Hand-over note after the visit to a maker of turned parts.

They run several hundred lathes and want a six-axis machine tending robot arm with a double gripper. It should take out the finished part and load the next blank in one visit. Their own fitters do all repairs, and a stopped lathe costs them more than a spare part. With similar plants we expect 1,500 arms a year. They will pay an upper-middle price for uptime, but will compare offers.

What they need:
- Reach of at least 1.65 m from the arm's upright turning axis to the wrist centre, and a full circle of turn.
- 20 kg at the tool flange, grippers included. Static load is up to 36 N m about each of the first two wrist axes and 17 N m about the last.
- At least 150°/s on the three main axes and 300°/s on the wrist axes, all wrist axes moving together.
- Return to a loading position within 0.1 mm.
- Blanks are round steel, 44 mm in diameter and 70 mm long, under 1 kg. None may drop if air or current fails.
- Mass up to 320 kg, for their lift truck.
- Foot with its sockets within 800 × 600 mm.
- Their floor plates have three M16 holes: two at the rear, 426 mm apart, with 35 mm locating sleeves, and one midway, 410 mm ahead.
- Tool flange to ISO 9409-1-50-4-M6, for tools they already own.
- Coolant spray and chips, three shifts, up to 45 °C; sealing to IP67.
- Safety to ISO 10218-1. A trapped person must be freed with the drives dead.
- After a month's shutdown it must still know its position.
- Fitters must change any motor, or the wrist, with the arm's foot left bolted down.

Air at 6 bar is available at every lathe. A control cabinet can stand outside the cell.

## Design

**What the load does at each joint**

1. Link lengths. Axis 2 stands 150 mm ahead of axis 1. The lower arm is 900 mm long, and the forearm runs 795 mm at a height of 115 mm over the elbow. Reach is 150 + 900 + √(795² + 115²) = 1,853 mm. A 700 mm lower arm would give 1,653 mm and just pass. It would then work at full stretch, where the arm can't push a part straight into a chuck. The longer arm costs 196 N × 0.2 m = 39 N m more at the shoulder.

2. Joint loads. 36 N m at 196 N puts the load's centre 184 mm from axis 5.
   - Axis 3 holds 196 × (0.803 + 0.184) = 193 N m of payload; its rating of 412 N m leaves 219 for the arm's own weight.
   - Axis 2 holds 196 × 1.887 = 370 N m of payload. With the arm's own weight I estimate about 1,225 N m stretched out, still to be tested. That is the whole rating of its reducer, so every kilogram beyond the elbow matters.

**Keeping weight off the shoulder**

3. Wrist motors at the elbow. Three 0.5 kW motors weigh 5.5 kg. In the wrist they would add 5.5 × 9.81 × 0.8 = 43 N m to axes 2 and 3, which axis 2 doesn't have. They lie in the arm housing instead; one turns the forearm, and the other two drive the wrist through two concentric shafts inside it.

4. Lower arm on one side. A forked arm with a bearing on each side would have to span reducer and motor 2, which is 449 mm. A single arm bolts straight to the reducer, whose own main bearings carry it. Fourteen M10 screws on a 152 mm circle take the 3,060 N m peak: 3,060 / (14 × 0.076) = 2.9 kN each, held by friction at 0.15. From 20 kN of preload that would be only 3.0 kN, so the screws are of class 10.9 and tightened to 40 kN, which holds 6.0 kN.

5. Iron below, aluminium above. Base, frame and lower arm are ductile iron. For the same stiffness, the lower arm's 5.5 mm iron walls would need about 13 mm of aluminium, which weighs nearly as much. Above the elbow, castability sets the walls, so aluminium A356 saves over half the weight there. The small tilt housing is iron.

**Turning a full circle with the cables inside**

6. Hollow axis 1. Nine cables and hoses must follow the turn. Led round the 146 mm radius of the drum, each would need π × 146 = 459 mm of slack each way. They climb instead through a fixed tube of 56 mm bore in the middle of a hollow reducer and only twist. Motor 1 drives the centre gear from the side.

7. A stop that swings. A fixed 26 mm pin would meet its lug about 9° short on each side. The pin hangs on a pivot and swings 13° before its slot backs it, at 181.5°. In a crash it bends and must be replaced; its pivot can be pulled from the front.

**Drives, axis by axis**

8. Axes 1 to 3 have cycloidal reducers with built-in main bearings, which save a separate large bearing at each joint.

| Axis | Need | Rated / peak | Ratio |
|---|---|---|---|
| 1 | load alone to 150°/s in 0.3 s: 724 N m | 980 / 2,450 | 132 |
| 2 | about 1,225 N m | 1,225 / 3,060 | 146 |
| 3 | 193 N m + own weight | 412 / 1,030 | 126 |
| 4 | 36 N m | 62 / 150 | 50.7 |
| 5 | 36 N m | 58 / 140 | 60 |
| 6 | 17 N m | 30 / 50 | 55.1 |

9. Wrist gearing. Axis 4 has two spur stages: 96/12 × 76/12 = 50.7. Axes 5 and 6 use spur gears at the elbow and hypoid sets in the wrist, and axis 6 a bevel set as well. The small gears are 16MnCr5, hobbed and case hardened but not ground on the teeth. That saves a grinding step on each gear and costs backlash. The wrist motors sit in bores 0.3 mm over their spigots, so each is shifted to set its own mesh.

**Keeping coolant out and oil in**

10. The covers over the electrics and the elbow's motors sit on 1 mm gaskets squeezed to 0.8 mm, and motors and reducers on O-rings. Lip seals at the forearm and tilt housing run on hardened steel rings, because the lips would wear the softer castings.

**Two blanks in one visit**

11. Two three-jaw pneumatic grippers stand back to back, so half a turn of axis 6 swaps them. Three jaws centre a round blank; two flat jaws would let it slide sideways. Each grips with 1,000 N; at a friction of 0.1 that holds 100 N, against 8 N of blank. Bistable valves, a check valve and a spring in each gripper keep the grip.

12. Tool lines. Five air tubes and a sensor cable run beside the forearm. Turning axis 6 by 400° winds up 6.98 × 41 = 286 mm of line. A slack loop of two turns at 36 mm radius ahead of the last clip holds 2 × 227 = 454 mm in a length of 44 mm, so it can give 410 mm. A coil behind the clip serves axis 4.

**Position and brakes without power**

13. Each motor has a resolver and a spring-applied brake. A board in the base counts turns from a 5.2 Ah battery; a month allows 5.2 / 720 h = 7 mA. Six guarded buttons each open one brake, from a 24 V line that no stop cuts. A power cut would, so a 24 V, 2 Ah battery in the cabinet backs that line. The largest brakes draw 0.9 A each, so half its charge holds one open for 1 / 0.9 = 1.1 hours. The drives stand in the cabinet, so the base needs only a connector box.

**Making, at 1,500 a year**

- Eleven housings are sand cast round cores, as a rule with 1.5° of draft and 3 mm of stock on milled faces. Welding would take longer per piece and distort the bores.
- Shafts, rings and plugs are turned.
- Plates, clamps and the hose bracket are laser cut and, where needed, bent. None of them then needs a press tool.
- Gaskets are die cut; dampers and cable inserts are moulded rubber.
- Gripper bracket, rails and fingers are milled.
- Bought: motors, reducers, bearings, seals, hypoid and bevel sets, grippers, valves, connectors.

**Assembly**

1. Tube into base; reducer 1 into frame; frame onto base; motor 1.
2. Reducer 2, motor 2 with its input gear, lower arm, dampers.
3. Reducer 3 and motor 3 into the arm housing; housing onto the lower arm.
4. On the bench: neck, forearm, shafts, gears, gear case and motors 4 to 6, then this unit onto the housing.
5. The wrist, built and shimmed on the bench, onto the forearm.
6. Grippers, harness, boards, covers, oil, calibration.

In service, four M8 screws free the wrist and four M10 the forearm unit, once the lines are off. Motors 1 to 3, boards and battery are changed in place. Motors 2 and 3 take their brakes with them, and the arm would fall. A dead motor can leave its joint at any angle, so the arm must first be slung from the lift truck, with its weight taken up.

**Check against the brief**

- Reach: met, 1,853 mm against 1,650. Full circle: met, with 1.5° to the stop on each side.
- 20 kg: to be tested. Axis 2 has no holding margin at full stretch. At full speed its motor gives two thirds of 12 N m without a break, 8 × 145.6 = 1,165 N m before losses, under the 1,225 needed. The arm must be weighed and the mean torque of a real cycle worked out; if that is over, axis 2 needs a larger motor and reducer.
- Wrist loads: met, 36 of 62, 36 of 58 and 17 of 30 N m.
- Speed: met. Motor 2 turns at 3,640 of 4,500 rpm. With all wrist axes at 300°/s, motor 6 turns at 4,819 of 5,000.
- 0.1 mm: to be tested. The last mesh of axis 4 has 0.08 mm of play at 60 mm radius. At the grippers, 207 mm out, that is 0.28 mm if the load changes sides, so the controller approaches each loading position from one side. Where the load itself changes sides, the play must come down to 0.1 × 60 / 207 = 0.03 mm, with ground teeth.
- Blank size: met; the fingers' pins close from 56 to 40 mm. The finished part's diameter must be asked for: the fingers' slots allow 30 mm, and less needs other fingers.
- Blank held without air or current: to be tested on the spring alone.
- Mass: to be weighed; 289 of 320 kg is only an estimate. If it is over, the iron castings must be lightened.
- Foot: met, 702 × 501 mm within 800 × 600. Floor plate: met, holes for M16 screws, two 426 mm apart and one midway 410 mm ahead, with 35 mm sleeve seats at the rear two. Tool flange: met, four M6 on a 50 mm circle, 31.5 mm recess.
- IP67 and 45 °C: to be tested. Three shifts: reducer life isn't shown and has to be worked out from the same cycle.
- ISO 10218-1: to be assessed with the controller. Brake release is provided, in a power cut from the cabinet's battery. Opening the brake of axis 2 or 3 lets the arm fall, perhaps onto the trapped person, so it must be slung first; a warning at the buttons isn't in the model yet and must be added.
- Position after a month: to be tested; some 20 months expected.
- Changing any motor, or the wrist, with the foot bolted down: met for the wrist and motors 1 and 4 to 6; for motors 2 and 3, to be tried beside a lathe with the arm slung.
- Price: not costed.

Still open: axes 4 to 6 have no hard stops and rely on the controller, whose limits must be proved to save the tool lines, or stops added; and the stop pin is spent after a hard crash. It is 154 mm long, with 115 mm of room between base and frame, so changing it on the assembled arm is still to be tried; if it can't be tilted out, a shorter pin and a higher lug are needed.

design.py (build123d, millimetres) builds the pieces and their assembly, and ends with product, the parts list, where each made piece names the folder of its shop programs. Its other words: bodies: what moves as one, the first standing still; joins: how the copies of a body hold; joints: a tree, each at 0 in the pose drawn; couples: gears, screws, belts and cables; followers: pushed along until they touch; cables: drawn only; order: each copy with the way it comes from, and how far; show: about six seconds of the product at work; stands: false if it is held, hung or bolted down; mounted: what a wall, door or bench holds; pushed: stays until it is moved on; carries: the load of its use; yearly: how many are made in a year; spec: the ratings, loads, sizes and flows of such a product; drives: what moves each axis; tools: tool points with their payload; tolerances: datums, sizes and fits that matter, by piece. Part 1 of 5:

FILE: design.py
"""Six-axis machine tending arm with two three-jaw grippers."""

import math
from functools import cache
from typing import NamedTuple

from build123d import *


# ---------------------------------------------------------------- axes and pose
SHOULDER = (150, 445)  # axis 2: ahead of axis 1, above the floor
LOWER_ARM = 900
ELBOW_RISE = 115
FOREARM = 795
FLANGE_REACH = 85
BASE_TURN, LEAN, DIP = 90, 28, 20
ELBOW = (0, -ELBOW_RISE)

BASE = Rot(0, 0, BASE_TURN)
FRAME = Pos()
LOWER = Pos(SHOULDER[0], 0, SHOULDER[1]) * Rot(0, LEAN, 0)
UPPER = LOWER * Pos(0, 0, LOWER_ARM) * Rot(0, DIP - LEAN, 0) * Pos(0, 0, ELBOW_RISE)
WRIST = UPPER * Pos(FOREARM, 0, 0)
TILT = WRIST * Rot(0, -DIP, 0)
TOOL = TILT * Pos(0, 0, -FLANGE_REACH)

# ---------------------------------------------------------------- shop standards
STOCK = 3  # machining stock on castings
DRAFT = 1.5
LEAD_IN = 0.5
O_RING_LEAD_IN = (1.6, 30)  # depth and angle of the mouth of a bore that an O-ring enters
PLAY = 0.05  # a side, in bought units
PRESS = 0.02  # interference of a keyed hub, or of an outer ring in its seat
RING_FIT = 0.01  # of an inner ring on its shaft, or of a small outer ring
PITCH = {3: 0.5, 4: 0.7, 5: 0.8, 6: 1, 8: 1.25, 10: 1.5, 12: 1.75, 16: 2, 20: 1.5, 32: 1.5, 36: 1.5}
CLEARANCE = {3: 3.4, 4: 4.5, 5: 5.5, 6: 6.6, 8: 9, 10: 11, 12: 13.5, 16: 18.5}
HEAD = {3: 5.5, 4: 7, 5: 8.5, 6: 10, 8: 13, 10: 16, 12: 18}
COUNTERBORE = {3: 6.5, 4: 8, 5: 10, 6: 11, 8: 15, 10: 18, 12: 20, 16: 36}
DRILL_POINT = 140
GASKET, GASKET_GAP = 1, 0.8  # as cut, and as squeezed
CORD = 2  # of O-rings, squeezed by a fifth
SHIM = 0.5  # as drawn; each is picked at assembly, in steps of 0.02


# ---------------------------------------------------------------- sketches and features
# A "way" such as "+Y" is the side from which a feature is seen; a level lies along that axis, and a point is given in the other two.
# An outline is a counter-clockwise list of corner circles (u, v, radius) joined by tangents; a negative radius is a hollow corner.
def spot(way, level, at=(0, 0)):
    return Vector({"X": (level, *at), "Y": (at[0], level, at[1]), "Z": (*at, level)}[way[-1]])


def sign(way):
    return 1 if way[0] == "+" else -1


def facing(way, level=0, at=(0, 0)):
    return Plane(spot(way, level, at), x_dir=(0, 1, 0) if way[1] == "X" else (1, 0, 0), z_dir=spot(way, sign(way)))


def polar(radius, angle, at=(0, 0)):
    return at[0] + radius * math.cos(math.radians(angle)), at[1] + radius * math.sin(math.radians(angle))


def circle_of(count, pcd, start=0, at=(0, 0), step=None):
    return [polar(pcd / 2, start + k * (step or 360 / count), at) for k in range(count)]


def disc(radius, at=(0, 0)):
    return [(*at, radius)]


def oblong(u0, u1, v0, v1, r):
    return [(u0 + r, v0 + r, r), (u1 - r, v0 + r, r), (u1 - r, v1 - r, r), (u0 + r, v1 - r, r)]


def grown(corners, by):
    return [(u, v, r + by) for u, v, r in corners]


def swung(corners, angle):
    return [(*polar(math.hypot(u, v), math.degrees(math.atan2(v, u)) + angle), r) for u, v, r in corners]


def outline(corners):
    if len(corners) == 1:
        return Wire([Edge.make_circle(corners[0][2], Plane((*corners[0][:2], 0)))])
    pairs = list(zip(corners, corners[1:] + corners[:1]))
    normals = [math.degrees(math.atan2(b[1] - a[1], b[0] - a[0]) - math.acos((a[2] - b[2]) / math.dist(a[:2], b[:2]))) for a, b in pairs]
    edges = []
    for k, (a, b) in enumerate(pairs):
        sweep = (normals[k] - normals[k - 1]) % 360 - (360 if a[2] < 0 else 0)
        edges.append(Edge.make_three_point_arc(*(polar(a[2], normals[k - 1] + sweep * part, a) for part in (0, 0.5, 1))))
        edges.append(Edge.make_line(polar(a[2], normals[k], a), polar(b[2], normals[k], b)))
    return Wire(edges)


def section(axis, corners, level):
    return Face(facing({"X": "+X", "Y": "-Y", "Z": "+Z"}[axis], level) * outline(corners))


def pad(axis, corners, start, end, draft=0, edge=0, mode=Mode.ADD):
    """An outline extruded from start to end, narrowing by the draft, its far edge rounded."""
    way = ("+" if end > start else "-") + axis
    if way in ("-X", "+Y", "-Z"):
        corners = [(u, -v, r) for u, v, r in reversed(corners)]
    solid = extrude(Face(outline(corners)), abs(end - start), dir=(0, 0, 1), taper=draft, mode=Mode.PRIVATE).solid()
    if edge:
        solid = solid.fillet(edge, solid.edges().group_by(Axis.Z)[-1])
    return add(facing(way, start) * solid, mode=mode)


def parted_pad(axis, corners, low, parting, high, edge=0, mode=Mode.ADD):
    """A pad that is drafted both ways from the parting of its mould."""
    for end in (low, high):
        pad(axis, corners, parting, end, DRAFT, edge, mode)


def blend(axis, rows, ruled=True, mode=Mode.ADD):
    """A loft through outlines, each given as (level, corners)."""
    return loft([section(axis, corners, level) for level, corners in rows], ruled=ruled, mode=mode)


def half_section(points):
    """A face from (radius, level) points; a third number rounds that corner."""
    face = Face(Wire.make_polygon([(p[0], p[1]) for p in points]))
    for p in points:
        if len(p) > 2:
            face = face.fillet_2d(p[2], [face.vertices().sort_by_distance((p[0], p[1], 0))[0]])
    return face


def spin(axis, points, at=(0, 0), mode=Mode.ADD):
    """A half section revolved about a line along the axis."""
    frame = facing("+" + axis, 0, at)
    sketch = frame * (Rot(0, 0, 37) * (Plane.XZ * half_section(points)))
    return revolve(sketch, Axis(frame.origin, frame.z_dir), mode=mode)


def soften(radius, pick):
    """Blends the edges of the part in hand that pick accepts."""
    fillet([e for e in edges() if pick(e)], radius)


def blend_in(radius):
    """The cast fillet where the last feature meets the rest."""
    fillet(edges(Select.NEW), radius)


class Flat(NamedTuple):
    """A milled floor at a level, with all that stands up to a height above it taken away."""
    way: str
    level: float
    corners: list
    height: float = 2 * STOCK
    free: bool = False  # nothing round it stands higher


class Seat(NamedTuple):
    """A stepped bore from a level: (diameter, depth, and the name of a fit) in turn. The mouth has a lead-in."""
    way: str
    level: float
    at: tuple
    steps: list
    height: float = 0
    o_ring: bool = False

    @property
    def mouth(self):
        return O_RING_LEAD_IN if self.o_ring else (LEAD_IN, 45)


class Holes(NamedTuple):
    """Holes from a level: drilled, reamed or tapped, under a counterbore (diameter, height above that level)."""
    way: str
    level: float
    points: list
    kind: str
    d: float
    depth: float
    through: bool = False
    sink: tuple = None


def bolt_holes(way, level, points, size, grip, sunk=0):
    return Holes(way, level, points, "drill", CLEARANCE[size], grip, True, (COUNTERBORE[size], sunk) if sunk else None)


def tapped(way, level, points, size, depth, through=False, sunk=0):
    return Holes(way, level, points, "tap", size, depth, through, (COUNTERBORE[size] + 4, sunk) if sunk else None)


def dowel_seats(way, level, points, d, through=0):
    """A reamed hole for the first of two dowels, and a short slot toward it for the second."""
    first, second, depth = Vector(points[0]), Vector(points[1]), d + 3
    ends = [second + (first - second).normalized() * play for play in (-0.5, 0.5)]
    return [Holes(way, level, points[:1], "ream", d, through or depth, through > 0), Flat(way, level - sign(way) * depth, [(p.X, p.Y, d / 2 + 0.01) for p in ends], depth)]


def zero_mark(way, level, at):
    """One of the two dimples that line up at an axis's home position."""
    return Holes(way, level, [at], "drill", 2.5, 1.5)


def drilled_depth(h):
    return h.depth + (0 if h.through else {"tap": 2.5 * PITCH.get(h.d, 0), "ream": 1.5, "drill": 0}[h.kind])


def drill_size(h):
    return {"tap": round(h.d - PITCH.get(h.d, 0) + 0.01, 1), "ream": round(h.d - 0.2, 1), "drill": h.d}[h.kind]


def cutter(feature):
    """What a feature takes away, as solids."""
    f = feature
    if isinstance(f, Flat):
        return [Solid.extrude(section(f.way[1], f.corners, f.level), spot(f.way, sign(f.way) * f.height))]
    if isinstance(f, Seat):
        top, angle = f.mouth
        r = f.steps[0][0] / 2 + top * math.tan(math.radians(angle))
        points = [(0, f.height), *([(r, f.height)] if f.height else []), (r, 0)]
        for d, depth, *_ in f.steps:
            points, top = points + [(d / 2, -top), (d / 2, -depth)], depth
        points, places = points + [(0, -top)], [f.at]
    else:
        core, deep = drill_size(f) / 2, drilled_depth(f)
        points = [(0, f.sink[1]), (f.sink[0] / 2, f.sink[1]), (f.sink[0] / 2, 0)] if f.sink else [(0, 0)]
        points += [(f.d / 2 + 0.3, 0), (f.d / 2, -0.3)] if f.kind == "ream" else [(f.d / 2, 0)]
        points += [(f.d / 2, -f.depth)] + ([(core, -f.depth), (core, -deep)] if deep > f.depth else [])
        points, places = points + [(0, -deep - (0 if f.through else core / math.tan(math.radians(DRILL_POINT / 2))))], f.points
    tool = Solid.revolve(Plane.XZ * half_section(points), 360, Axis.Z)
    return [facing(f.way, f.level, p) * (Rot(0, 0, 23) * tool) for p in places]


def machine(*features, frame=Pos()):
    for feature in features:
        add([frame * solid for solid in cutter(feature)], mode=Mode.SUBTRACT)


def threads_of(*features, frame=Pos()):
    ends = [(h, [list((frame * Pos(spot(h.way, h.level - sign(h.way) * down, p))).position) for down in (0, h.depth)]) for h in features for p in h.points]
    return [{"male": False, "d": h.d, "pitch": PITCH[h.d], "from": start, "to": end} for h, (start, end) in ends]


class Turned(NamedTuple):
    """A lathe piece along z from start: its outside and its bore as (diameter, z where that step ends); diameter 0 is solid."""
    start: float
    outside: list
    bore: list = ()
    edge: float = LEAD_IN


def turned_section(t):
    """The half section of a lathe piece, its outside corners broken."""
    def wall(steps):
        starts = [t.start] + [s[1] for s in steps]
        return [p for s, z in zip(steps, starts) for p in ((s[0] / 2, z), (s[2] / 2 if len(s) > 2 else s[0] / 2, s[1]))]
    sharp = wall(t.outside) + wall(t.bore or [(0, t.outside[-1][1])])[::-1]
    sharp = [Vector(p) for k, p in enumerate(sharp) if p != sharp[k - 1]]
    points = []
    for a, p, b in zip(sharp[-1:] + sharp, sharp, sharp[1:] + sharp[:1]):
        edge = min(t.edge, (p - a).length / 2.5, (b - p).length / 2.5)
        square = p.X > 0 and (p - a).normalized().cross((b - p).normalized()).Z > 0.99
        points += [p + (a - p).normalized() * edge, p + (b - p).normalized() * edge] if square and edge > 0.15 else [p]
    return [(p.X, p.Y) for p in points]


def turn(t, axis="Z"):
    return spin(axis, turned_section(t))


class Groove(NamedTuple):
    """A groove in the outside of a lathe piece."""
    outside: float
    floor: float
    start: float
    end: float


def recess(g):
    spin("Z", [(g.floor / 2, g.start), (g.outside / 2 + 1, g.start), (g.outside / 2 + 1, g.end), (g.floor / 2, g.end)], mode=Mode.SUBTRACT)


def o_ring_groove(d, middle):
    return Groove(d, d - 1.6 * CORD, middle - 0.7 * CORD, middle + 0.7 * CORD)


class Teeth(NamedTuple):
    module: float
    count: int
    start: float
    end: float
    shift: float = 0
    backlash: float = 0.06  # off each tooth

    @property
    def tip(self):
        return self.module * (self.count + 2 + 2 * self.shift)


def flank(t, virtual=None):
    """(radius, half angle of the tooth) from root to tip of a 20 degree involute."""
    count, pressure = virtual or t.count, math.radians(20)
    pitch = t.module * count / 2
    base, root, tip = pitch * math.cos(pressure), pitch - t.module * (1.25 - t.shift), pitch + t.module * (1 + t.shift)
    half = (t.module * (math.pi / 2 + 2 * t.shift * math.tan(pressure)) - t.backlash) / (2 * pitch) + math.tan(pressure) - pressure
    low = max(base, root)
    radii = ([root] if root < base - 0.05 else []) + [low + (tip - low) * k / 4 for k in range(5)]
    return [(r, math.degrees(half - math.tan(a := math.acos(min(base / r, 1))) + a)) for r in radii]


def hob(t):
    """Turns the rim of the blank in hand into spur teeth; a tooth stands on +x."""
    side, step, rim = flank(t), 360 / t.count, []
    for k in range(t.count):
        up, down = [polar(r, k * step - a) for r, a in side], [polar(r, k * step + a) for r, a in side]
        rim += [Edge.make_three_point_arc(*points[-5::2]) for points in (up, down)] + [Edge.make_line(*points[:2]) for points in (up, down) if len(side) > 5]
        rim += [Edge.make_line(up[-1], down[-1]), Edge.make_line(down[0], polar(side[0][0], (k + 1) * step - side[0][1]))]
    under = side[0][0] - 0.6
    spin("Z", [(under, t.start), (t.tip, t.start), (t.tip, t.end), (under, t.end)], mode=Mode.SUBTRACT)
    extrude(Pos(0, 0, t.start) * Face(Wire(rim), [outline(disc(under))]), t.end - t.start, dir=(0, 0, 1))


def meshing(driver, angle, at, driven, driven_at):
    """The angle at which a driven gear's gap meets the driver's tooth."""
    line = math.degrees(math.atan2(driven_at[1] - at[1], driven_at[0] - at[0]))
    return line + 180 + 180 / driven.count - (angle - line) * driver.count / driven.count


class Key(NamedTuple):
    """A DIN 6885 A parallel key on +x of a shaft along z."""
    shaft: float
    width: float
    height: float
    start: float
    end: float

    @property
    def floor(self):
        return self.shaft / 2 - 0.6 * self.height

    @property
    def roof(self):
        return self.floor + self.height + 0.2

    @property
    def seat(self):
        return Flat("+X", self.floor, [(0, self.start + self.width / 2, self.width / 2), (0, self.end - self.width / 2, self.width / 2)], self.height)


def keyway(key, start, end):
    extrude(Pos(0, -key.width / 2, start) * Face(Wire.make_polygon([(0, 0), (key.roof, 0), (key.roof, key.width), (0, key.width)])), end - start, dir=(0, 0, 1), mode=Mode.SUBTRACT)


class Sheet(NamedTuple):
    """A flat piece on z = 0: its outline, and its holes and windows as outlines."""
    thickness: float
    corners: list
    holes: list


def round_holes(d, points):
    return [disc(d / 2, p) for p in points]


def blank(s):
    extrude(Face(outline(s.corners), [outline(h) for h in s.holes]), s.thickness, dir=(0, 0, 1))


class Strip(NamedTuple):
    """A bent strip, centred across y, that starts along +x on z = 0: its flat legs, the bends between them, and holes as (leg, along, across, diameter)."""
    thickness: float
    width: float
    radius: float
    legs: list
    bends: list
    holes: list


def bend(s):
    at, drills = Pos(), []
    for k, leg in enumerate(s.legs):
        add(at * Solid.make_box(leg, s.width, s.thickness, Plane((0, -s.width / 2, 0))))
        drills += [at * Solid.make_cylinder(d / 2, s.thickness, Plane((along, across, 0))) for n, along, across, d in s.holes if n == k]
        at = at * Pos(leg, 0, 0)
        if k < len(s.bends):
            pivot = s.thickness + s.radius if s.bends[k] > 0 else -s.radius
            end = Plane.YZ * (Pos(0, s.thickness / 2) * Face.make_rect(s.width, s.thickness))
            add(at * Solid.revolve(end, abs(s.bends[k]), Axis((0, 0, pivot), (0, -math.copysign(1, s.bends[k]), 0))))
            at = at * Pos(0, 0, pivot) * Rot(0, -s.bends[k], 0) * Pos(0, 0, -pivot)
    add(drills, mode=Mode.SUBTRACT)


# ---------------------------------------------------------------- servomotors and main reducers
class Motor(NamedTuple):
    flange: float
    body: float
    length: float
    spigot: float
    pcd: float
    screw: int
    plate: float
    shaft: float
    shaft_length: float
    rotor: float
    seal: float  # the seat in the spigot for a DIN 3760 shaft seal, which keeps the gear oil from winding and brake
    play: float = 0  # of the spigot in its bore, where the motor is shifted to set its mesh

    @property
    def bore(self):
        return self.spigot + self.play


BIG_MOTOR = Motor(130, 118, 236, 110, 145, 8, 14, 24, 58, 66, 40)
ELBOW_MOTOR = Motor(100, 92, 190, 95, 115, 6, 12, 19, 45, 50, 32)
WRIST_MOTOR = Motor(60, 59, 150, 50, 70, 4, 7, 16, 14, 32, 28, 0.3)


class Reducer(NamedTuple):
    """A two-stage cycloidal reducer along z."""
    output: float
    output_pcd: float
    output_angles: list
    output_screw: int
    case: float
    case_pcd: float
    case_count: int
    case_screw: int
    front: float  # where the case begins
    flange: tuple  # from, to
    pilot: float
    back: float


REDUCER_1 = Reducer(170, 130, range(0, 360, 40), 12, 250, 226, 16, 10, 8, (26, 50), 200, 72)
REDUCER_2 = Reducer(176, 152, [*range(180, 361, 18), 70, 90, 110], 10, 224, 204, 18, 8, 10, (10, 67), 182, 87)
REDUCER_3 = Reducer(128, 108, [*range(-10, 191, 25), 255, 285], 8, 172, 156, 16, 6, 5, (5, 32), 130, 62)
OUTPUT_1, OUTPUT_2, OUTPUT_3 = 150, -165, -172  # the output faces: a height, and two places across the arm
SEAT_1, SEAT_2, SEAT_3 = OUTPUT_1 + REDUCER_1.flange[1], OUTPUT_2 + REDUCER_2.flange[1], OUTPUT_3 + REDUCER_3.flange[1]


def output_points(r, at=(0, 0)):
    return [polar(r.output_pcd / 2, a, at) for a in r.output_angles]


def case_points(r, at=(0, 0)):
    return circle_of(r.case_count, r.case_pcd, 180 / r.case_count, at)


def motor_points(m, at=(0, 0)):
    return circle_of(4, m.pcd, 45, at)


# ---------------------------------------------------------------- base: +x is its front
BASE_RADIUS, BASE_BOTTOM, BASE_TOP, BASE_BACK = 232, 4, 140, -262
HOUSE_HALF, HOUSE_TOP = 158, 195
FEET = [(260, 0), (-150, 213), (-150, -213)]
FOOT_RADIUS, FOOT_HEIGHT = 36, 45
BASE_ROOF = 120
BASE_NOTCHES, NOTCH_FLOOR = [swung(oblong(196, 260, -29, 29, 11), angle) for angle in (-120, 120)], 62  # room for the spanner over the rear feet
BOX_SCREWS = [(y, z) for y in (-141, 141) for z in (28, 100, 168)]
CARRIER_SCREWS = [(-60, 166), (60, 166)]
EARTH_SCREW = (0, 166)
BATTERY_AT, STRAP_SPAN = (66, 122), 60
STRAP_SCREWS = [(BATTERY_AT[0] + s * STRAP_SPAN / 2, BATTERY_AT[1]) for s in (-1, 1)]
TRANSIT_LEVEL = 54  # the window is that of a size 24 rectangular connector
TRANSIT_WINDOW, TRANSIT_SCREWS = oblong(-56, 56, TRANSIT_LEVEL - 18, TRANSIT_LEVEL + 18, 6), [(y, TRANSIT_LEVEL + z) for y in (-65, 65) for z in (-16, 16)]
BOTTOM_SCREWS = circle_of(6, 362, 30)
TUBE_D = 65
BASE_PAD = (-232, -75)
STOP_RADIUS, STOP_LUG_TOP = 172, 180
DRAIN_AT, DRAIN_SUMP = polar(41, 100), (94, 2)  # the oil of axis 1 gathers in a recess under its reducer, and leaves by a hose
DRAIN_THREAD, DRAIN_COCK_THREAD = tapped("-Z", BASE_ROOF, [DRAIN_AT], 10, 10, sunk=6), tapped("+Y", 234, [(0, 48)], 12, 22, True, 6)
BASE_MARK, BASE_MARK_TOP = (8, -148), 168  # under the frame's calibration thread
BASE_BOLTS = bolt_holes("-Z", BASE_ROOF, output_points(REDUCER_1), 12, OUTPUT_1 - BASE_ROOF, 6)
BASE_CUTS = {
    "feet": [*[Flat("-Z", 0, disc(45, p), 8, True) for p in FEET], *[Seat("-Z", 0, p, [(35, 12, "H7")]) for p in FEET[1:]]],
    "underside": [Seat("-Z", BASE_BOTTOM, (0, 0), [(390, 8 - BASE_BOTTOM)]), tapped("-Z", 8, BOTTOM_SCREWS, 6, 9), BASE_BOLTS,
                  DRAIN_THREAD, Holes("-Z", BASE_ROOF, [DRAIN_AT], "drill", 6, OUTPUT_1 - BASE_ROOF, True)],
    "top": [Seat("+Z", OUTPUT_1 + 4, (0, 0), [(REDUCER_1.output, 4, "H7")], STOCK), Seat("+Z", OUTPUT_1, (0, 0), [DRAIN_SUMP]),
            Seat("+Z", OUTPUT_1 - DRAIN_SUMP[1], (0, 0), [(TUBE_D, 20, "H7"), (57, 34)]), zero_mark("+Z", BASE_MARK_TOP, BASE_MARK),
            bolt_holes("+Z", FOOT_HEIGHT, FEET, 16, FOOT_HEIGHT, 12), Flat("+Z", HOUSE_TOP, oblong(-268, -195, -112, -38, 11)), tapped("+Z", HOUSE_TOP, [BASE_PAD], 8, 15)],
    "back": [Flat("-X", BASE_BACK, oblong(-170, 170, -10, 210, 10), 10, True), tapped("-X", BASE_BACK, BOX_SCREWS, 6, 11), tapped("-X", BASE_BACK, [*CARRIER_SCREWS, EARTH_SCREW, *TRANSIT_SCREWS], 5, 10),
             tapped("-X", BASE_BACK, STRAP_SCREWS, 4, 8)],
    "side": [DRAIN_COCK_THREAD],
}


@cache
def base_skin():
    with BuildPart() as p:
        pad("Z", oblong(BASE_BACK - 5.5, -100, -HOUSE_HALF, HOUSE_HALF, 20), BASE_BOTTOM, HOUSE_TOP + 2, 1, 6)
        spin("Z", [(0, 100), (186, 100), (192, 150), (204, 205), (0, 205)], mode=Mode.SUBTRACT)
        spin("Z", [(0, BASE_BOTTOM), (BASE_RADIUS, BASE_BOTTOM), (BASE_RADIUS - 14, BASE_TOP, 16), (103, BASE_TOP, 5), (100, OUTPUT_1 + 4), (0, OUTPUT_1 + 4)])
        blend_in(6)
        for foot in FEET:
            pad("Z", [(*foot, FOOT_RADIUS), (foot[0] * 0.62, foot[1] * 0.62, 66)], BASE_BOTTOM, FOOT_HEIGHT + STOCK, 3, 5)
            pad("Z", disc(33, foot), BASE_BOTTOM, -STOCK, 10)
        for angle in range(-135, 136, 30):
            pad("Z", [(*polar(98, angle), 9), (*polar(192, angle), 9)], BASE_TOP - 2, BASE_TOP + 10, 8, 3)
            blend_in(4)
        for notch in BASE_NOTCHES:
            pad("Z", notch, BASE_TOP + 2, NOTCH_FLOOR, 2, 4, Mode.SUBTRACT)
        pad("Z", [(-186, 0, 17), (-160, 0, 17)], BASE_TOP - 2, STOP_LUG_TOP, 10, 2)  # the lug that the stop pin meets
        blend_in(3)
        pad("Z", disc(7, BASE_MARK), BASE_TOP - 2, BASE_MARK_TOP, 3, 1)
        blend_in(3)
        pad("Z", oblong(-19, 19, 212, DRAIN_COCK_THREAD.level + 4, 5), BASE_BOTTOM, 68, 2, 3)
    return p.part


@cache
def base_room():
    with BuildPart() as p:
        pad("X", oblong(-143, 143, 22, 178, 12), -246, -140)
        spin("Z", [(0, 0), (196, 0), (203, 130), (216, 200), (0, 200)], mode=Mode.SUBTRACT)
        spin("Z", [(0, -10), (170, -10), (170, 22, 3), (217, 22, 8), (207, 124, 12), (92, 124, 3), (88, BASE_ROOF - 2), (26, BASE_ROOF - 2), (26, 160), (0, 160)])
        for notch in BASE_NOTCHES:
            pad("Z", grown(notch, 11), BASE_TOP, NOTCH_FLOOR - 12, 2, 8, Mode.SUBTRACT)
        pad("X", TRANSIT_WINDOW, -280, -230)
    return p.part


def make_base():
    with BuildPart() as p:
        add(base_skin())
        add(base_room(), mode=Mode.SUBTRACT)
        for cuts in BASE_CUTS.values():
            machine(*cuts)
    return p.part


# The connector box behind the base, with its sloping lid.
BOX_BACK, BOX_FLANGE, BOX_HALF, BOX_WALL, BOX_SLOPE = -372, 12, 130, 7, 10
LID = Pos(-320, 0, 177) * Rot(0, -BOX_SLOPE, 0)  # the middle of the lid's seat
LID_SCREWS = [(x, y) for x in (-33, 33) for y in range(-100, 101, 50)]
GUARD_SCREWS = [(0, -100), (0, 100)]
BOX_SEAM = 133
PLATE_SCREWS = [(y, z) for y in (-104, 0, 104) for z in (36, 134)]
BOX_BOLTS = bolt_holes("-X", BASE_BACK - BOX_FLANGE + 1, BOX_SCREWS, 6, BOX_FLANGE - 1, 4)
LID_WINDOW, PLATE_WINDOW = oblong(-27, 27, -92, 92, 8), oblong(-94, 94, 46, 124, 12)
LID_CUTS = [Flat("+Z", -GASKET_GAP, oblong(-44, 44, -112, 112, 11), 9), Flat("+Z", -16, LID_WINDOW, 17), tapped("+Z", -GASKET_GAP, LID_SCREWS + GUARD_SCREWS, 4, 13, True)]
BOX_CUTS = {
    "flange": [Flat("+X", BASE_BACK - GASKET_GAP, oblong(-160, 160, 0, 205, 10), free=True)],
    "back": [Flat("-X", BOX_BACK + GASKET_GAP, oblong(-135, 135, 10, 180, 10), free=True), Flat("-X", BOX_BACK + 13, PLATE_WINDOW, 14), tapped("-X", BOX_BACK + GASKET_GAP, PLATE_SCREWS, 5, 11, True), BOX_BOLTS],
}


def box_outline(x, inset=0):
    back = BASE_BACK - x
    side = inset + back * math.tan(math.radians(2))
    return oblong(side - BOX_HALF, BOX_HALF - side, 14 + side, 190 - 1.6 * inset - back * math.tan(math.radians(BOX_SLOPE)), 18 - inset)


@cache
def box_skin():
    with BuildPart() as p:
        blend("X", [(x, box_outline(x)) for x in (BASE_BACK - 4, BOX_BACK - STOCK)])
        soften(8, lambda e: e.center().X < BOX_BACK - 2)
        pad("X", oblong(-152, 152, 8, 194, 14), BASE_BACK + STOCK, BASE_BACK - BOX_FLANGE, 3, 2)
        blend_in(3)
        for side in (-1, 1):
            blend("X", [(BASE_BACK - BOX_FLANGE - 5, disc(2, (side * BOX_HALF, BOX_SEAM))), (BOX_BACK - 5, disc(3, (side * (BOX_HALF - 2.6), BOX_SEAM)))], mode=Mode.SUBTRACT)
    return p.part


@cache
def box_room():
    with BuildPart() as p:
        blend("X", [(x, box_outline(x, BOX_WALL)) for x in (BASE_BACK + 5, BOX_BACK + 10)])
        soften(4, lambda e: e.center().X < BOX_BACK + 11)
    return p.part


def make_connector_box():
    with BuildPart() as p:
        add(box_skin())
        add(box_room(), mode=Mode.SUBTRACT)
        for cuts in BOX_CUTS.values():
            machine(*cuts)
        machine(*LID_CUTS, frame=LID)
    return p.part


# ---------------------------------------------------------------- frame
DRUM_RADIUS, DRUM_BOTTOM, DRUM_ROOF, DRUM_TOP = 146, 178, 272, 296
BARREL_RADIUS, BARREL_RIM, MOTOR_2_FACE = 130, -104, 48
CENTRE_TEETH = Teeth(2, 90, 88, 106, backlash=0.04)
PINION_1_TEETH = Teeth(2, 25, 38, 60, backlash=0.12)
OIL_FLOOR, TUBE_SEAL_TOP = 233, DRUM_TOP + 3.5  # the seal lies flush with the top, so that nothing stands on it
MOTOR_1_AT = (-CENTRE_TEETH.module * (CENTRE_TEETH.count + PINION_1_TEETH.count) / 2, 0)
NOSE_UNDERSIDE, STOP_PIVOT, STOP_SWING = 255, 296, 13  # the stop pin swings until the end of its slot backs it; past that it bends before its pivot shears
STOP_PIN_D, STOP_PIN_TOP = 26, STOP_PIVOT + 14


def stop_slot(level):
    swing = round((STOP_PIVOT - level) * math.tan(math.radians(STOP_SWING)), 1)
    return [(STOP_RADIUS, side * swing, STOP_PIN_D / 2 + 0.5) for side in (-1, 1)]


# Axis 2 ends with a damper flat on the frame: forward on the block under the barrel, backward on a lug beside motor 1.
FRONT_STOP, REAR_STOP = 157, -98.5
STOP_BLOCK, STOP_BLOCK_END = (196, 290), -124  # the middle of its face, and how far it stands out
REAR_LUG = [(-60, oblong(-170, -116, 252, 306, 6)), (-206, oblong(-140, -119.8, 256, 302, 6))]  # as the lower arm sees it at the stop
STOP_PLATE_SCREWS = [(208, -26), (208, 26)]
FRAME_CLAMP, FRAME_CLAMP_FACE, CLAMP_SPAN, CLAMP_SCREW = (-50, 240), -150, 66, 5
FRAME_CLAMP_SCREWS = [(FRAME_CLAMP[0], FRAME_CLAMP[1] + s * CLAMP_SPAN / 2) for s in (-1, 1)]
FRAME_PLUG = (8, 196)  # blanks the thread for the calibration tool
PIVOT_D = 12
AXIS_1_PORT = tapped("+Y", 162, [(0, 250)], 10, 12, sunk=4)
AXIS_1_WAY = Holes("+Y", AXIS_1_PORT.level, AXIS_1_PORT.points, "drill", 8, 36, True)
AXIS_2_PORTS = tapped("+Y", MOTOR_2_FACE, circle_of(2, 154, 90, SHOULDER), 10, 25, True)  # to fill and to drain
FRAME_CUTS = {
    "underside": [Flat("-Z", DRUM_BOTTOM, disc(DRUM_RADIUS + 20), 14, True), Seat("-Z", DRUM_BOTTOM, (0, 0), [(254, SEAT_1 - DRUM_BOTTOM)]), Seat("-Z", SEAT_1, (0, 0), [(REDUCER_1.pilot, 34, "H7")], o_ring=True), tapped("-Z", SEAT_1, case_points(REDUCER_1), 10, 20),
                  Seat("-Z", DRUM_ROOF, (0, 0), [(80, 31, "H7")]),
                  Flat("-Z", NOSE_UNDERSIDE, oblong(149, 250, -56, 56, 11), 12), Flat("-Z", STOP_PIVOT - 1, stop_slot(NOSE_UNDERSIDE), STOP_PIVOT - NOSE_UNDERSIDE), tapped("-Z", NOSE_UNDERSIDE, STOP_PLATE_SCREWS, 8, 14),
                  Flat("-Z", STOP_PIN_TOP + 4, disc(STOP_PIN_D / 2 + 0.5, (STOP_RADIUS, 0)), 20)],
    "top": [Flat("+Z", DRUM_TOP, oblong(-200, -44, -84, 84, 11), 7), Seat("+Z", DRUM_TOP, MOTOR_1_AT, [(BIG_MOTOR.spigot, 26, "H7")], o_ring=True), tapped("+Z", DRUM_TOP, motor_points(BIG_MOTOR, MOTOR_1_AT), 8, 15)],
    "right": [Seat("-Y", BARREL_RIM, SHOULDER, [(234, SEAT_2 - BARREL_RIM)], STOCK), Seat("-Y", SEAT_2, SHOULDER, [(REDUCER_2.pilot, 36, "H7")], o_ring=True), tapped("-Y", SEAT_2, case_points(REDUCER_2, SHOULDER), 8, 20),
              Flat("-Y", FRAME_CLAMP_FACE, [(*at, 18) for at in FRAME_CLAMP_SCREWS], STOCK), tapped("-Y", FRAME_CLAMP_FACE, FRAME_CLAMP_SCREWS, CLAMP_SCREW, 11), Flat("-Y", -124, oblong(42, 72, 194, 212, 5), 20),
              tapped("-Y", -142, [FRAME_PLUG], 10, 9, sunk=6)],
    "left": [Flat("+Y", MOTOR_2_FACE, disc(104, SHOULDER)), Seat("+Y", MOTOR_2_FACE, SHOULDER, [(BIG_MOTOR.spigot, 28, "H7")], o_ring=True), tapped("+Y", MOTOR_2_FACE, motor_points(BIG_MOTOR, SHOULDER), 8, 15), AXIS_1_PORT, AXIS_1_WAY, AXIS_2_PORTS],
    "front": [Flat("+X", 218, [(0, 275, 9), (0, 315, 9)], 34), Holes("+X", 218, [(0, STOP_PIVOT)], "ream", PIVOT_D - PRESS, 74), zero_mark("+X", SHOULDER[0] + BARREL_RADIUS - 2.6, (-94, SHOULDER[1]))],
}


@cache
def frame_skin():
    x, z = SHOULDER
    nose = [(86, 262, 22), (214, 272, 20), (246, 400, 20), (86, 400, 22)]
    with BuildPart() as p:
        spin("Z", [(0, DRUM_BOTTOM - 7), (DRUM_RADIUS, DRUM_BOTTOM - STOCK, 3), (DRUM_RADIUS, DRUM_TOP - 8, 22), (0, DRUM_TOP - 2)])
        pad("Y", disc(15, AXIS_1_PORT.points[0]), DRUM_RADIUS - 12, AXIS_1_PORT.level + 2, 3, 1)
        blend_in(4)
        parted_pad("Y", oblong(-188, 46, 212, DRUM_TOP + 5, 12), -72, 0, 72, 6)
        blend_in(6)
        blend("Y", [(-99, [(90, 262, 18), (112, 266, 14), (182, 348, 14), (90, 348, 18)]), (-44, grown(nose, -1.2)), (0, nose), (42, grown(nose, -1.2)), (47, [(88, 262, 19), (206, 274, 16), (236, 398, 16), (88, 398, 19)])])
        soften(10, lambda e: abs(e.center().Y - 47) < 0.01 and e.center().Z > DRUM_TOP + 6)
        spin("Y", [(0, BARREL_RIM), (BARREL_RADIUS - 3, BARREL_RIM, 5), (BARREL_RADIUS, 0), (BARREL_RADIUS - 0.6, 14, 24), (94, MOTOR_2_FACE + STOCK), (0, MOTOR_2_FACE + STOCK)], SHOULDER)
        parted_pad("Y", [(x - 50, z + 80, 30), (x + 62, z + 80, 30), (x - 12, z + 150, 24)], -34, 0, 14, 6)
        blend_in(6)
        pad("Y", disc(4, (x + BARREL_RADIUS - 1, z)), 0, -46, DRAFT, 1)
        pad("Y", [(*at, 15) for at in FRAME_CLAMP_SCREWS], -100, FRAME_CLAMP_FACE - 2, 3, 2)
        pad("Y", oblong(115, STOP_BLOCK[0] + 1.5, 257, 325, 7), -40, STOP_BLOCK_END, DRAFT, 3)
        add(Pos(x, 0, z) * Rot(0, REAR_STOP, 0) * blend("Y", REAR_LUG, mode=Mode.PRIVATE))
    return p.part


@cache
def frame_room():
    with BuildPart() as p:
        spin("Z", [(0, 165), (124, 165), (124, SEAT_1 - STOCK), (97, SEAT_1 - STOCK), (97, OIL_FLOOR), (129, OIL_FLOOR, 8), (129, DRUM_ROOF, 14), (36, DRUM_ROOF), (36, 310), (0, 310)])
        spin("Z", [(0, OIL_FLOOR), (52, OIL_FLOOR, 6), (52, 310), (0, 310)], MOTOR_1_AT)
        spin("Y", [(0, -112), (88, -112), (88, -64), (116, -64, 8), (116, 2, 14), (92, 24, 8), (52, 24), (52, 60), (0, 60)], SHOULDER)
        pad("Y", [(100, 328, 16), (192, 343, 16), (216, 390, 16), (100, 390, 16)], -34, 16)
    return p.part


def make_frame():
    with BuildPart() as p:
        add(frame_skin())
        add(frame_room(), mode=Mode.SUBTRACT)
        for cuts in FRAME_CUTS.values():
            machine(*cuts)
    return p.part


# ---------------------------------------------------------------- lower arm: z runs from axis 2 to axis 3
ARM_PARTING, ARM_WALL = -180, 5.5
ARM_ROWS = [(30, 88, -226, -132), (170, 86, -236, -129), (310, 80, -242, -128), (450, 74, -245, -130), (590, 69, -247, -136), (730, 65, -246, -144), (810, 62, -243, -150), (880, 50, -235, -156)]  # z, half width, outer face, inner face
ARM_HEAD = (0, LOWER_ARM)
ARM_BOSSES, ARM_BOSS_FACE = [(x, z) for z in (220, 420, 645) for x in (-55, 55)], -250
ARM_CLAMPS, ARM_CLAMP_FACE = [155, 785], -252
# The dampers are of polyurethane rubber, 95 Shore A, which bears 30 MPa in a blow
DAMPER, ELBOW_DAMPER = (62, 62, 16, 8), (28, 34, 20, 5)  # length, width, height, screw
SHOULDER_DAMPER = (42, 56, 26, 8)  # at half its height it has taken 450 J, the arm with its grippers at full speed
REAR_DAMPER = (62, 62, 34, 8)  # higher, for it stops the arm stretched out
DAMPER_FOOT = 8  # under the screw's head
DAMPER_TAB, TAB_SCREW = 5, 27  # the small damper is screwed on by a tab, so that all its height can give
DAMPER_AT, DAMPER_FACE, ELBOW_DAMPER_AT, ELBOW_DAMPER_FACE = (-173, 270), 85, (-150, 805), 63  # the rear faces
# A lug on the inner side carries the shoulder damper for the front stop; it is drawn as the frame sees it there
AT_FRONT_STOP = Rot(0, -FRONT_STOP, 0)
LUG_FACE, LUG_DAMPER_AT, LUG_END = STOP_BLOCK[0] - SHOULDER[0] + SHOULDER_DAMPER[2], (-101, STOP_BLOCK[1] - SHOULDER[1]), -80
LUG_THREAD = tapped("-X", LUG_FACE, [LUG_DAMPER_AT], SHOULDER_DAMPER[3], 16)
ARM_DRAIN = (0, -31)  # open, for condensation
SHOULDER_BOLTS = bolt_holes("-Y", -185, output_points(REDUCER_2), 10, 20, 14)
ELBOW_BOLTS = bolt_holes("-Y", -193, output_points(REDUCER_3, ARM_HEAD), 8, 21, 8)
ELBOW_SEAT = [(x, z, 12) for x, z in ELBOW_BOLTS.points[-2:]]  # a boss under the heads of the two screws inside the arm
CLAMP_POINTS = [(s * CLAMP_SPAN / 2, z) for z in ARM_CLAMPS for s in (-1, 1)]


def clamp_seat(z, r):
    return [(side * CLAMP_SPAN / 2, z, r) for side in (-1, 1)]


ARM_CUTS = {
    "inner side": [Seat("+Y", OUTPUT_2 + 3, (0, 0), [(REDUCER_2.output, 3, "H7")], 2), Seat("+Y", OUTPUT_3 + 3, ARM_HEAD, [(REDUCER_3.output, 3, "H7")], 2),
                   Flat("+Y", -123, swung([(LUG_FACE - 6, z, 6) for z in (-192, -118)], FRONT_STOP), 45)],
    "outer side": [*[Flat("-Y", ARM_BOSS_FACE, disc(16, at), STOCK) for at in ARM_BOSSES], *[Flat("-Y", ARM_CLAMP_FACE, clamp_seat(z, 16), STOCK) for z in ARM_CLAMPS],
                   tapped("-Y", ARM_BOSS_FACE, ARM_BOSSES, 8, 12), tapped("-Y", ARM_CLAMP_FACE, CLAMP_POINTS, CLAMP_SCREW, 10), SHOULDER_BOLTS, ELBOW_BOLTS,
                   Holes("-Y", -228, [ARM_DRAIN], "drill", 14, 12, True), Flat("-Y", -216, disc(7, (0, LOWER_ARM + 24)), 23)],
    **{name: [Flat(way, sign(way) * DAMPER_FACE, oblong(-216, -130, 228, 312, 11), 18), tapped(way, sign(way) * DAMPER_FACE, [DAMPER_AT], 8, 16, True),
              Flat(way, sign(way) * ELBOW_DAMPER_FACE, oblong(-172, -126, 760, 830, 6), 8), tapped(way, sign(way) * ELBOW_DAMPER_FACE, [(ELBOW_DAMPER_AT[0], ELBOW_DAMPER_AT[1] - TAB_SCREW)], 5, 10)]
       for name, way in (("front", "+X"), ("back", "-X"))},
}
ARM_CUTS["front"] += [zero_mark("+X", 97.5, (-167, 0)), zero_mark("+X", 76.6, (-174, LOWER_ARM))]


def arm_outline(half, outer, inner, parting=ARM_PARTING, r=6):
    right = [(half - 26, outer + r), (half - r - 2, outer + 0.45 * (parting - outer)), (half - r, parting), (half - r - 1.5, inner + 0.45 * (parting - inner)), (half - 22, inner - r)]
    return [(u, v, r) for u, v in right] + [(-u, v, r) for u, v in right[::-1]]


@cache
def arm_skin():
    with BuildPart() as body:
        blend("Z", [(z, arm_outline(*row)) for z, *row in ARM_ROWS], ruled=False)
        blend("Z", [(z, [(side * (half - 1.5), ARM_PARTING, 3.5) for side in (-1, 1)]) for z, half, *_ in ARM_ROWS], ruled=False)  # the bead along the parting
        pad("Y", oblong(-110, 110, -20, 44, 8), -250, -120, 2, mode=Mode.SUBTRACT)
        pad("Y", disc(124), -120, OUTPUT_2 + 3, 4, 3, Mode.SUBTRACT)
        pad("Y", disc(97, ARM_HEAD), -130, OUTPUT_3 + 3, 4, 3, Mode.SUBTRACT)
    with BuildPart() as p:
        spin("Y", [(0, OUTPUT_3 + 3), (76, OUTPUT_3 + 3), (77, ARM_PARTING), (75, -218, 3), (66, -218, 3), (64, -196), (0, -196)], ARM_HEAD)
        add(body.part)
        pad("Y", [(0, 845, 50), (0, LOWER_ARM + 22, 22)], ARM_PARTING - 2, -238, 3, 4)
        blend_in(4)
        spin("Y", [(0, OUTPUT_2 + 3), (97, OUTPUT_2 + 3), (98, ARM_PARTING), (97, -194, 4), (0, -194)])
        pad("Y", [(0, 0, 63), (0, 60, 62)], ARM_PARTING - 2, -228, 3, 8)
        for at in ARM_BOSSES:
            pad("Y", disc(14, at), ARM_PARTING - 2, ARM_BOSS_FACE - 2, 3)
            if at[1] < ARM_BOSSES[-1][1]:  # the top pair runs out on the side walls
                blend_in(5)
        for z in ARM_CLAMPS:
            pad("Y", clamp_seat(z, 13), -222, ARM_CLAMP_FACE - 2, 4)
            blend_in(4)
        parted_pad("Y", oblong(-DAMPER_FACE - 3, DAMPER_FACE + 3, 236, 304, 6), -207, ARM_PARTING, -140)
        seat = ELBOW_DAMPER_FACE - 1
        pad("Y", [(-seat, 771, 4), (seat, 771, 4), (seat, 819, 4), (*ARM_HEAD, -97), (-seat, 819, 4)], ARM_PARTING, -134, DRAFT)
        pad("Y", swung(oblong(LUG_FACE - 3.5, LUG_FACE + 38, -187, -123, 6), FRONT_STOP), -140, LUG_END, DRAFT, 2)
    return p.part


@cache
def arm_room():
    rows = [(56, 72, -219, -196), (130, 78, -227, -174), (215, 79, -231.5, -148), *[(z, half - ARM_WALL, outer + ARM_WALL, inner - ARM_WALL) for z, half, outer, inner in ARM_ROWS[2:6]], (775, 57, -239, -153), (803, 50, -237, -174), (862, 38, -230, -195)]
    with BuildPart() as p:
        blend("Z", [(z, arm_outline(half, outer, inner, min(ARM_PARTING, inner - 2 * ARM_WALL), 3)) for z, half, outer, inner in rows])
        pad("Y", [(0, 0, 52), (0, 50, 52)], -197, -218)
        pad("Y", disc(40), -200, -155)
        pad("Y", [(-26, 73, 18), (26, 73, 18)], -245, -200)
        pad("Y", [(-14, 849, 14), (14, 849, 14), (0, 878, 15)], -248, -199)
        pad("Y", ELBOW_SEAT, ARM_PARTING, ELBOW_BOLTS.level - STOCK, 5, mode=Mode.SUBTRACT)
        for at in ARM_BOSSES + CLAMP_POINTS:
            pad("Y", disc(12, at), -250, -224, mode=Mode.SUBTRACT)
        for side in (-1, 1):
            pad("X", disc(11, DAMPER_AT), side * DAMPER_FACE, side * (DAMPER_FACE - 14), 5, mode=Mode.SUBTRACT)
    return p.part


def make_lower_arm():
    with BuildPart() as p:
        add(arm_skin())
        add(arm_room(), mode=Mode.SUBTRACT)
        for cuts in ARM_CUTS.values():
            machine(*cuts)
        machine(LUG_THREAD, frame=AT_FRONT_STOP)
    return p.part


# ---------------------------------------------------------------- arm housing and its cover: x runs along the forearm
HOUSING_FRONT, HOUSING_RIGHT, HOUSING_LEFT, HOUSING_WALL = 135, -105, 104, 7
ENTRY_FACE, MOTOR_3_FACE = 107, -78
COVER_OUTSIDE, COVER_SEAT = 176, 117
BROW = 7  # the radius of the top front edge, which leaves the neck its sealing face over the window
NECK_SCREWS = [(y, z) for y in (-90, 90) for z in (-50, 70)]
NECK_DOWELS = [(-90, 10), (90, 10)]
COVER_SCREWS = [(121, 113), (20, 114), (-94, 111), (-118, 0), (-86, -126), (0, -202), (92, -199), (121, -84)]
SIDE_BOSSES, SIDE_BOSS_TOP = [(-72, 10), (-72, 88), (100, 88)], -112
ENTRY_SCREWS = [(y, z) for y in (-66, 56) for z in (-198, -150)]
ENTRY_WAYS, ENTRY_WINDOW = [(-8, -180), (-30, -180)], oblong(-56, 44, -192, -156, 12)
HOUSING_EARTH = tapped("+X", HOUSING_FRONT, [(72, -104)], 5, 14)  # on the milled face beside the neck, which is left bare
ENTRY_FRAME_SCREWS = [(y, z) for y in (-50, 12) for z in (-193, -155)]
AXIS_3_PORTS = {"front": tapped("+X", 88, [(-97, -131)], 8, 10, sunk=26), "back": tapped("-X", -88, [(-97, -115)], 8, 10, sunk=16)}  # to fill and to drain

AXIS_3_WAYS = {name: Holes(port.way, port.level, port.points, "drill", 6, 48, True) for name, port in AXIS_3_PORTS.items()}
ELBOW_STOP = [(91.5, -44, 6), (120, -50, 7), (112, -31, -6), (120, -13, 6), (93, -13, 6)]  # its underside and its back meet the dampers
STOP_WEB, STOP_WEB_TOP = [(46, -54, 6), (66, -74, 6), (100, -44, 6), (94, -28, 6)], -128  # it leads a blow on the stop into the reducer's boss, past the thin wall
HOUSING_CUTS = {
    "left": [Flat("+Y", HOUSING_LEFT, oblong(-140, 150, -222, 135, 10), free=True), tapped("+Y", HOUSING_LEFT, COVER_SCREWS, 6, 14)],
    "right": [Flat("-Y", SEAT_3, disc(96, ELBOW), 4), Seat("-Y", SEAT_3, ELBOW, [(REDUCER_3.pilot, 32, "H7"), (ELBOW_MOTOR.spigot, 63, "H7")], o_ring=True), tapped("-Y", SEAT_3, case_points(REDUCER_3, ELBOW), 6, 17),
              tapped("-Y", SEAT_3 + 32, motor_points(ELBOW_MOTOR, ELBOW), 6, 30, True), tapped("-Y", -110, SIDE_BOSSES, 8, 12, sunk=3),
              Flat("+Y", MOTOR_3_FACE, disc(75, ELBOW), 6), Seat("+Y", MOTOR_3_FACE, ELBOW, [(ELBOW_MOTOR.spigot, 2)], o_ring=True)],
    "front": [Flat("+X", HOUSING_FRONT, oblong(-108, 110, -125, 135, 10), 8, True), tapped("+X", HOUSING_FRONT, NECK_SCREWS, 10, 22), *dowel_seats("+X", HOUSING_FRONT, NECK_DOWELS, 8), HOUSING_EARTH],
    "cable entry": [Flat("+X", ENTRY_FACE - GASKET_GAP, oblong(-100, 76, -228, -138, 11), 9), Flat("+X", ENTRY_FACE - 24, ENTRY_WINDOW, 25), tapped("+X", ENTRY_FACE - GASKET_GAP, ENTRY_SCREWS, 5, 10),
                    AXIS_3_PORTS["front"], AXIS_3_WAYS["front"], zero_mark("+X", 90.4, (-134, ELBOW[1]))],
    "back": [AXIS_3_PORTS["back"], AXIS_3_WAYS["back"]],
}


def housing_outline(inset=0, front=HOUSING_FRONT + 5.8, entry=ENTRY_FACE + 6, top=0, low=0, brow=12):
    """The side view: a flat top, a rounded back, the bulge round the elbow, and two faces in front."""
    r = 12
    return [(front - brow, 128 - brow - inset - top, brow), (-84 + top / 3, 100 - top, 28 - min(inset, 22)), (-10, 0, 123 - inset - top / 3), (*ELBOW, 101 - inset - low),
            (entry - r, -216 + r + inset + low, r), (entry + 6, -126 + inset, -6), (front - r, -120 + r + inset, r)]


@cache
def housing_skin():
    with BuildPart() as p:
        blend("Y", [(HOUSING_RIGHT, housing_outline(4, 136.8, 88, 20, 8, BROW)), (-84, housing_outline(3.5, 137.4, 109.5, brow=BROW)), (HOUSING_LEFT + STOCK, housing_outline(brow=BROW))])
        soften(6, lambda e: abs(e.center().Y - HOUSING_RIGHT) < 0.01)
        spin("Y", [(0, SEAT_3 - STOCK), (90, SEAT_3 - STOCK), (92, -84), (0, -84)], ELBOW)
        blend_in(4)
        for at in SIDE_BOSSES:
            pad("Y", disc(13, at), HOUSING_RIGHT + 4, SIDE_BOSS_TOP, 8)
            blend_in(3)
        pad("Y", ELBOW_STOP, HOUSING_RIGHT + 2, -160, DRAFT, 2)
        blend_in(5)
        pad("Y", STOP_WEB, HOUSING_RIGHT + 2, STOP_WEB_TOP, 3, 2)
        blend_in(4)
        pad("Y", [(100, -8, 12), (120, -2, 10)], HOUSING_RIGHT + 2, -126, 3, 3)
    return p.part


@cache
def housing_room():
    with BuildPart() as p:
        blend("Y", [(HOUSING_RIGHT + HOUSING_WALL, housing_outline(11, 104, 76, 18, 8)), (-80, housing_outline(10.5, 106, 86)), (84, housing_outline(HOUSING_WALL + 0.5, 106, 86))])
        pad("Y", disc(72, ELBOW), -110, MOTOR_3_FACE + STOCK, 4, mode=Mode.SUBTRACT)
        for at in SIDE_BOSSES:
            pad("Y", disc(12, at), -106, -88, 5, mode=Mode.SUBTRACT)
        for port in AXIS_3_PORTS.values():
            pad("X", disc(13, port.points[0]), sign(port.way) * 110, sign(port.way) * 60, mode=Mode.SUBTRACT)
        pad("Y", housing_outline(24, 102, 80), 80, HOUSING_LEFT + 10)
        spin("Y", [(0, -150), (62, -150), (62, -111), (44, -111), (44, -60), (0, -60)], ELBOW)
        pad("X", oblong(-78, 78, -78, 118, 14), 50, 150)
    return p.part


def make_arm_housing():
    with BuildPart() as p:
        add(housing_skin())
        add(housing_room(), mode=Mode.SUBTRACT)
        for cuts in HOUSING_CUTS.values():
            machine(*cuts)
    return p.part


COVER_FACE = HOUSING_LEFT + GASKET_GAP
COVER_BOLTS = bolt_holes("+Y", COVER_SEAT, COVER_SCREWS, 6, COVER_SEAT - COVER_FACE, COVER_OUTSIDE - COVER_SEAT + 1)
COVER_CUTS = {"rim": [Flat("-Y", COVER_FACE, oblong(-140, 150, -222, 135, 10), free=True)], "outside": [COVER_BOLTS]}
COVER_DIMPLE, COVER_SEAM = Holes("+X", HOUSING_FRONT + 0.5, [(135, 91)], "drill", 5, 2), 46
GASKET_SHEET = Sheet(GASKET, housing_outline(0.5, HOUSING_FRONT, ENTRY_FACE + 5), [housing_outline(24, 102, 80), *round_holes(7, COVER_SCREWS)])


def cover_mouth():
    with BuildSketch(Plane.XZ.offset(STOCK - COVER_FACE)) as mouth:
        add(Face(outline(housing_outline(6, HOUSING_FRONT - 5, ENTRY_FACE))))
        with Locations(COVER_SCREWS):
            Circle(10, mode=Mode.SUBTRACT)
        offset(amount=-7)
        offset(amount=7)
    return mouth.sketch


@cache
def cover_skin():
    with BuildPart() as p:
        pad("Y", housing_outline(0, HOUSING_FRONT + 1, ENTRY_FACE + 6), COVER_FACE - STOCK, COVER_OUTSIDE, 2, 8)
        blend("Y", [(COVER_SEAT, disc(1.8, (HOUSING_FRONT + 1.2, COVER_SEAM))), (COVER_OUTSIDE, disc(2.6, (HOUSING_FRONT - 0.4, COVER_SEAM)))], mode=Mode.SUBTRACT)
    return p.part


@cache
def cover_room():
    mouth = cover_mouth()
    with BuildPart() as p:
        extrude(mouth, COVER_FACE - STOCK - COVER_OUTSIDE + 5, taper=2)
        soften(3, lambda e: abs(e.center().Y - COVER_OUTSIDE + 5) < 0.01)
    return p.part


def make_housing_cover():
    with BuildPart() as p:
        add(cover_skin())
        add(cover_room(), mode=Mode.SUBTRACT)
        for cuts in COVER_CUTS.values():
            machine(*cuts)
        machine(COVER_DIMPLE)
    return p.part


# ---------------------------------------------------------------- gears of the elbow; levels are x of the upper arm
WRIST_MOTOR_FACE = 58
WHEEL_4_TEETH = Teeth(1.25, 96, 126, 146, -0.3, 0.04)
IDLER_PINION_TEETH = Teeth(1.25, 12, 124, 147.8, 0.3, 0.04)
IDLER_TEETH = Teeth(1, 76, 76, 88, -0.3)
GEAR_5_TEETH = Teeth(1, 72, 92, 104, -0.3)
GEAR_6_TEETH = Teeth(1, 54, 76, 88, -0.3)
PINION_TEETH = {axis: Teeth(1, 12, gear.start - 1, gear.end + 1, 0.3) for axis, gear in ((4, IDLER_TEETH), (5, GEAR_5_TEETH), (6, GEAR_6_TEETH))}


def centres(a, b):
    return a.module * (a.count + b.count) / 2


IDLER_AT = polar(centres(WHEEL_4_TEETH, IDLER_PINION_TEETH), 106)
IDLER_BEARING, IDLER_NEEDLES, NK_12 = 63, 149, (12, 19, 12)  # a ball bearing in the gear case, and a needle bearing whose seat is bored with that of the forearm
MOTOR_AT = {4: polar(centres(IDLER_TEETH, PINION_TEETH[4]), 0, IDLER_AT), 5: (-centres(GEAR_5_TEETH, PINION_TEETH[5]), 0), 6: (centres(GEAR_6_TEETH, PINION_TEETH[6]), 0)}

# ---------------------------------------------------------------- neck and gear case
NECK_FLANGE, NECK_MOUTH, NECK_RADIUS = 162, 270, 80
REAR_BEARING, FRONT_BEARING = 152, 236
CASE_SCREWS = [(-64, 102), (66, 105), (-58, -58), (58, -58)]
CASE_DOWELS = [(-42, -65), (50, 106)]
BRACKET_FACE, BRACKET_SCREWS = 210, [(-60, -70), (0, -93)]
NECK_PLUG = (-82, 96)
NECK_MARK = zero_mark("+Z", NECK_RADIUS - 0.7, (NECK_MOUTH - 5, 0))
NECK_BOLTS = bolt_holes("+X", 152, NECK_SCREWS, 10, 152 - HOUSING_FRONT, 24)
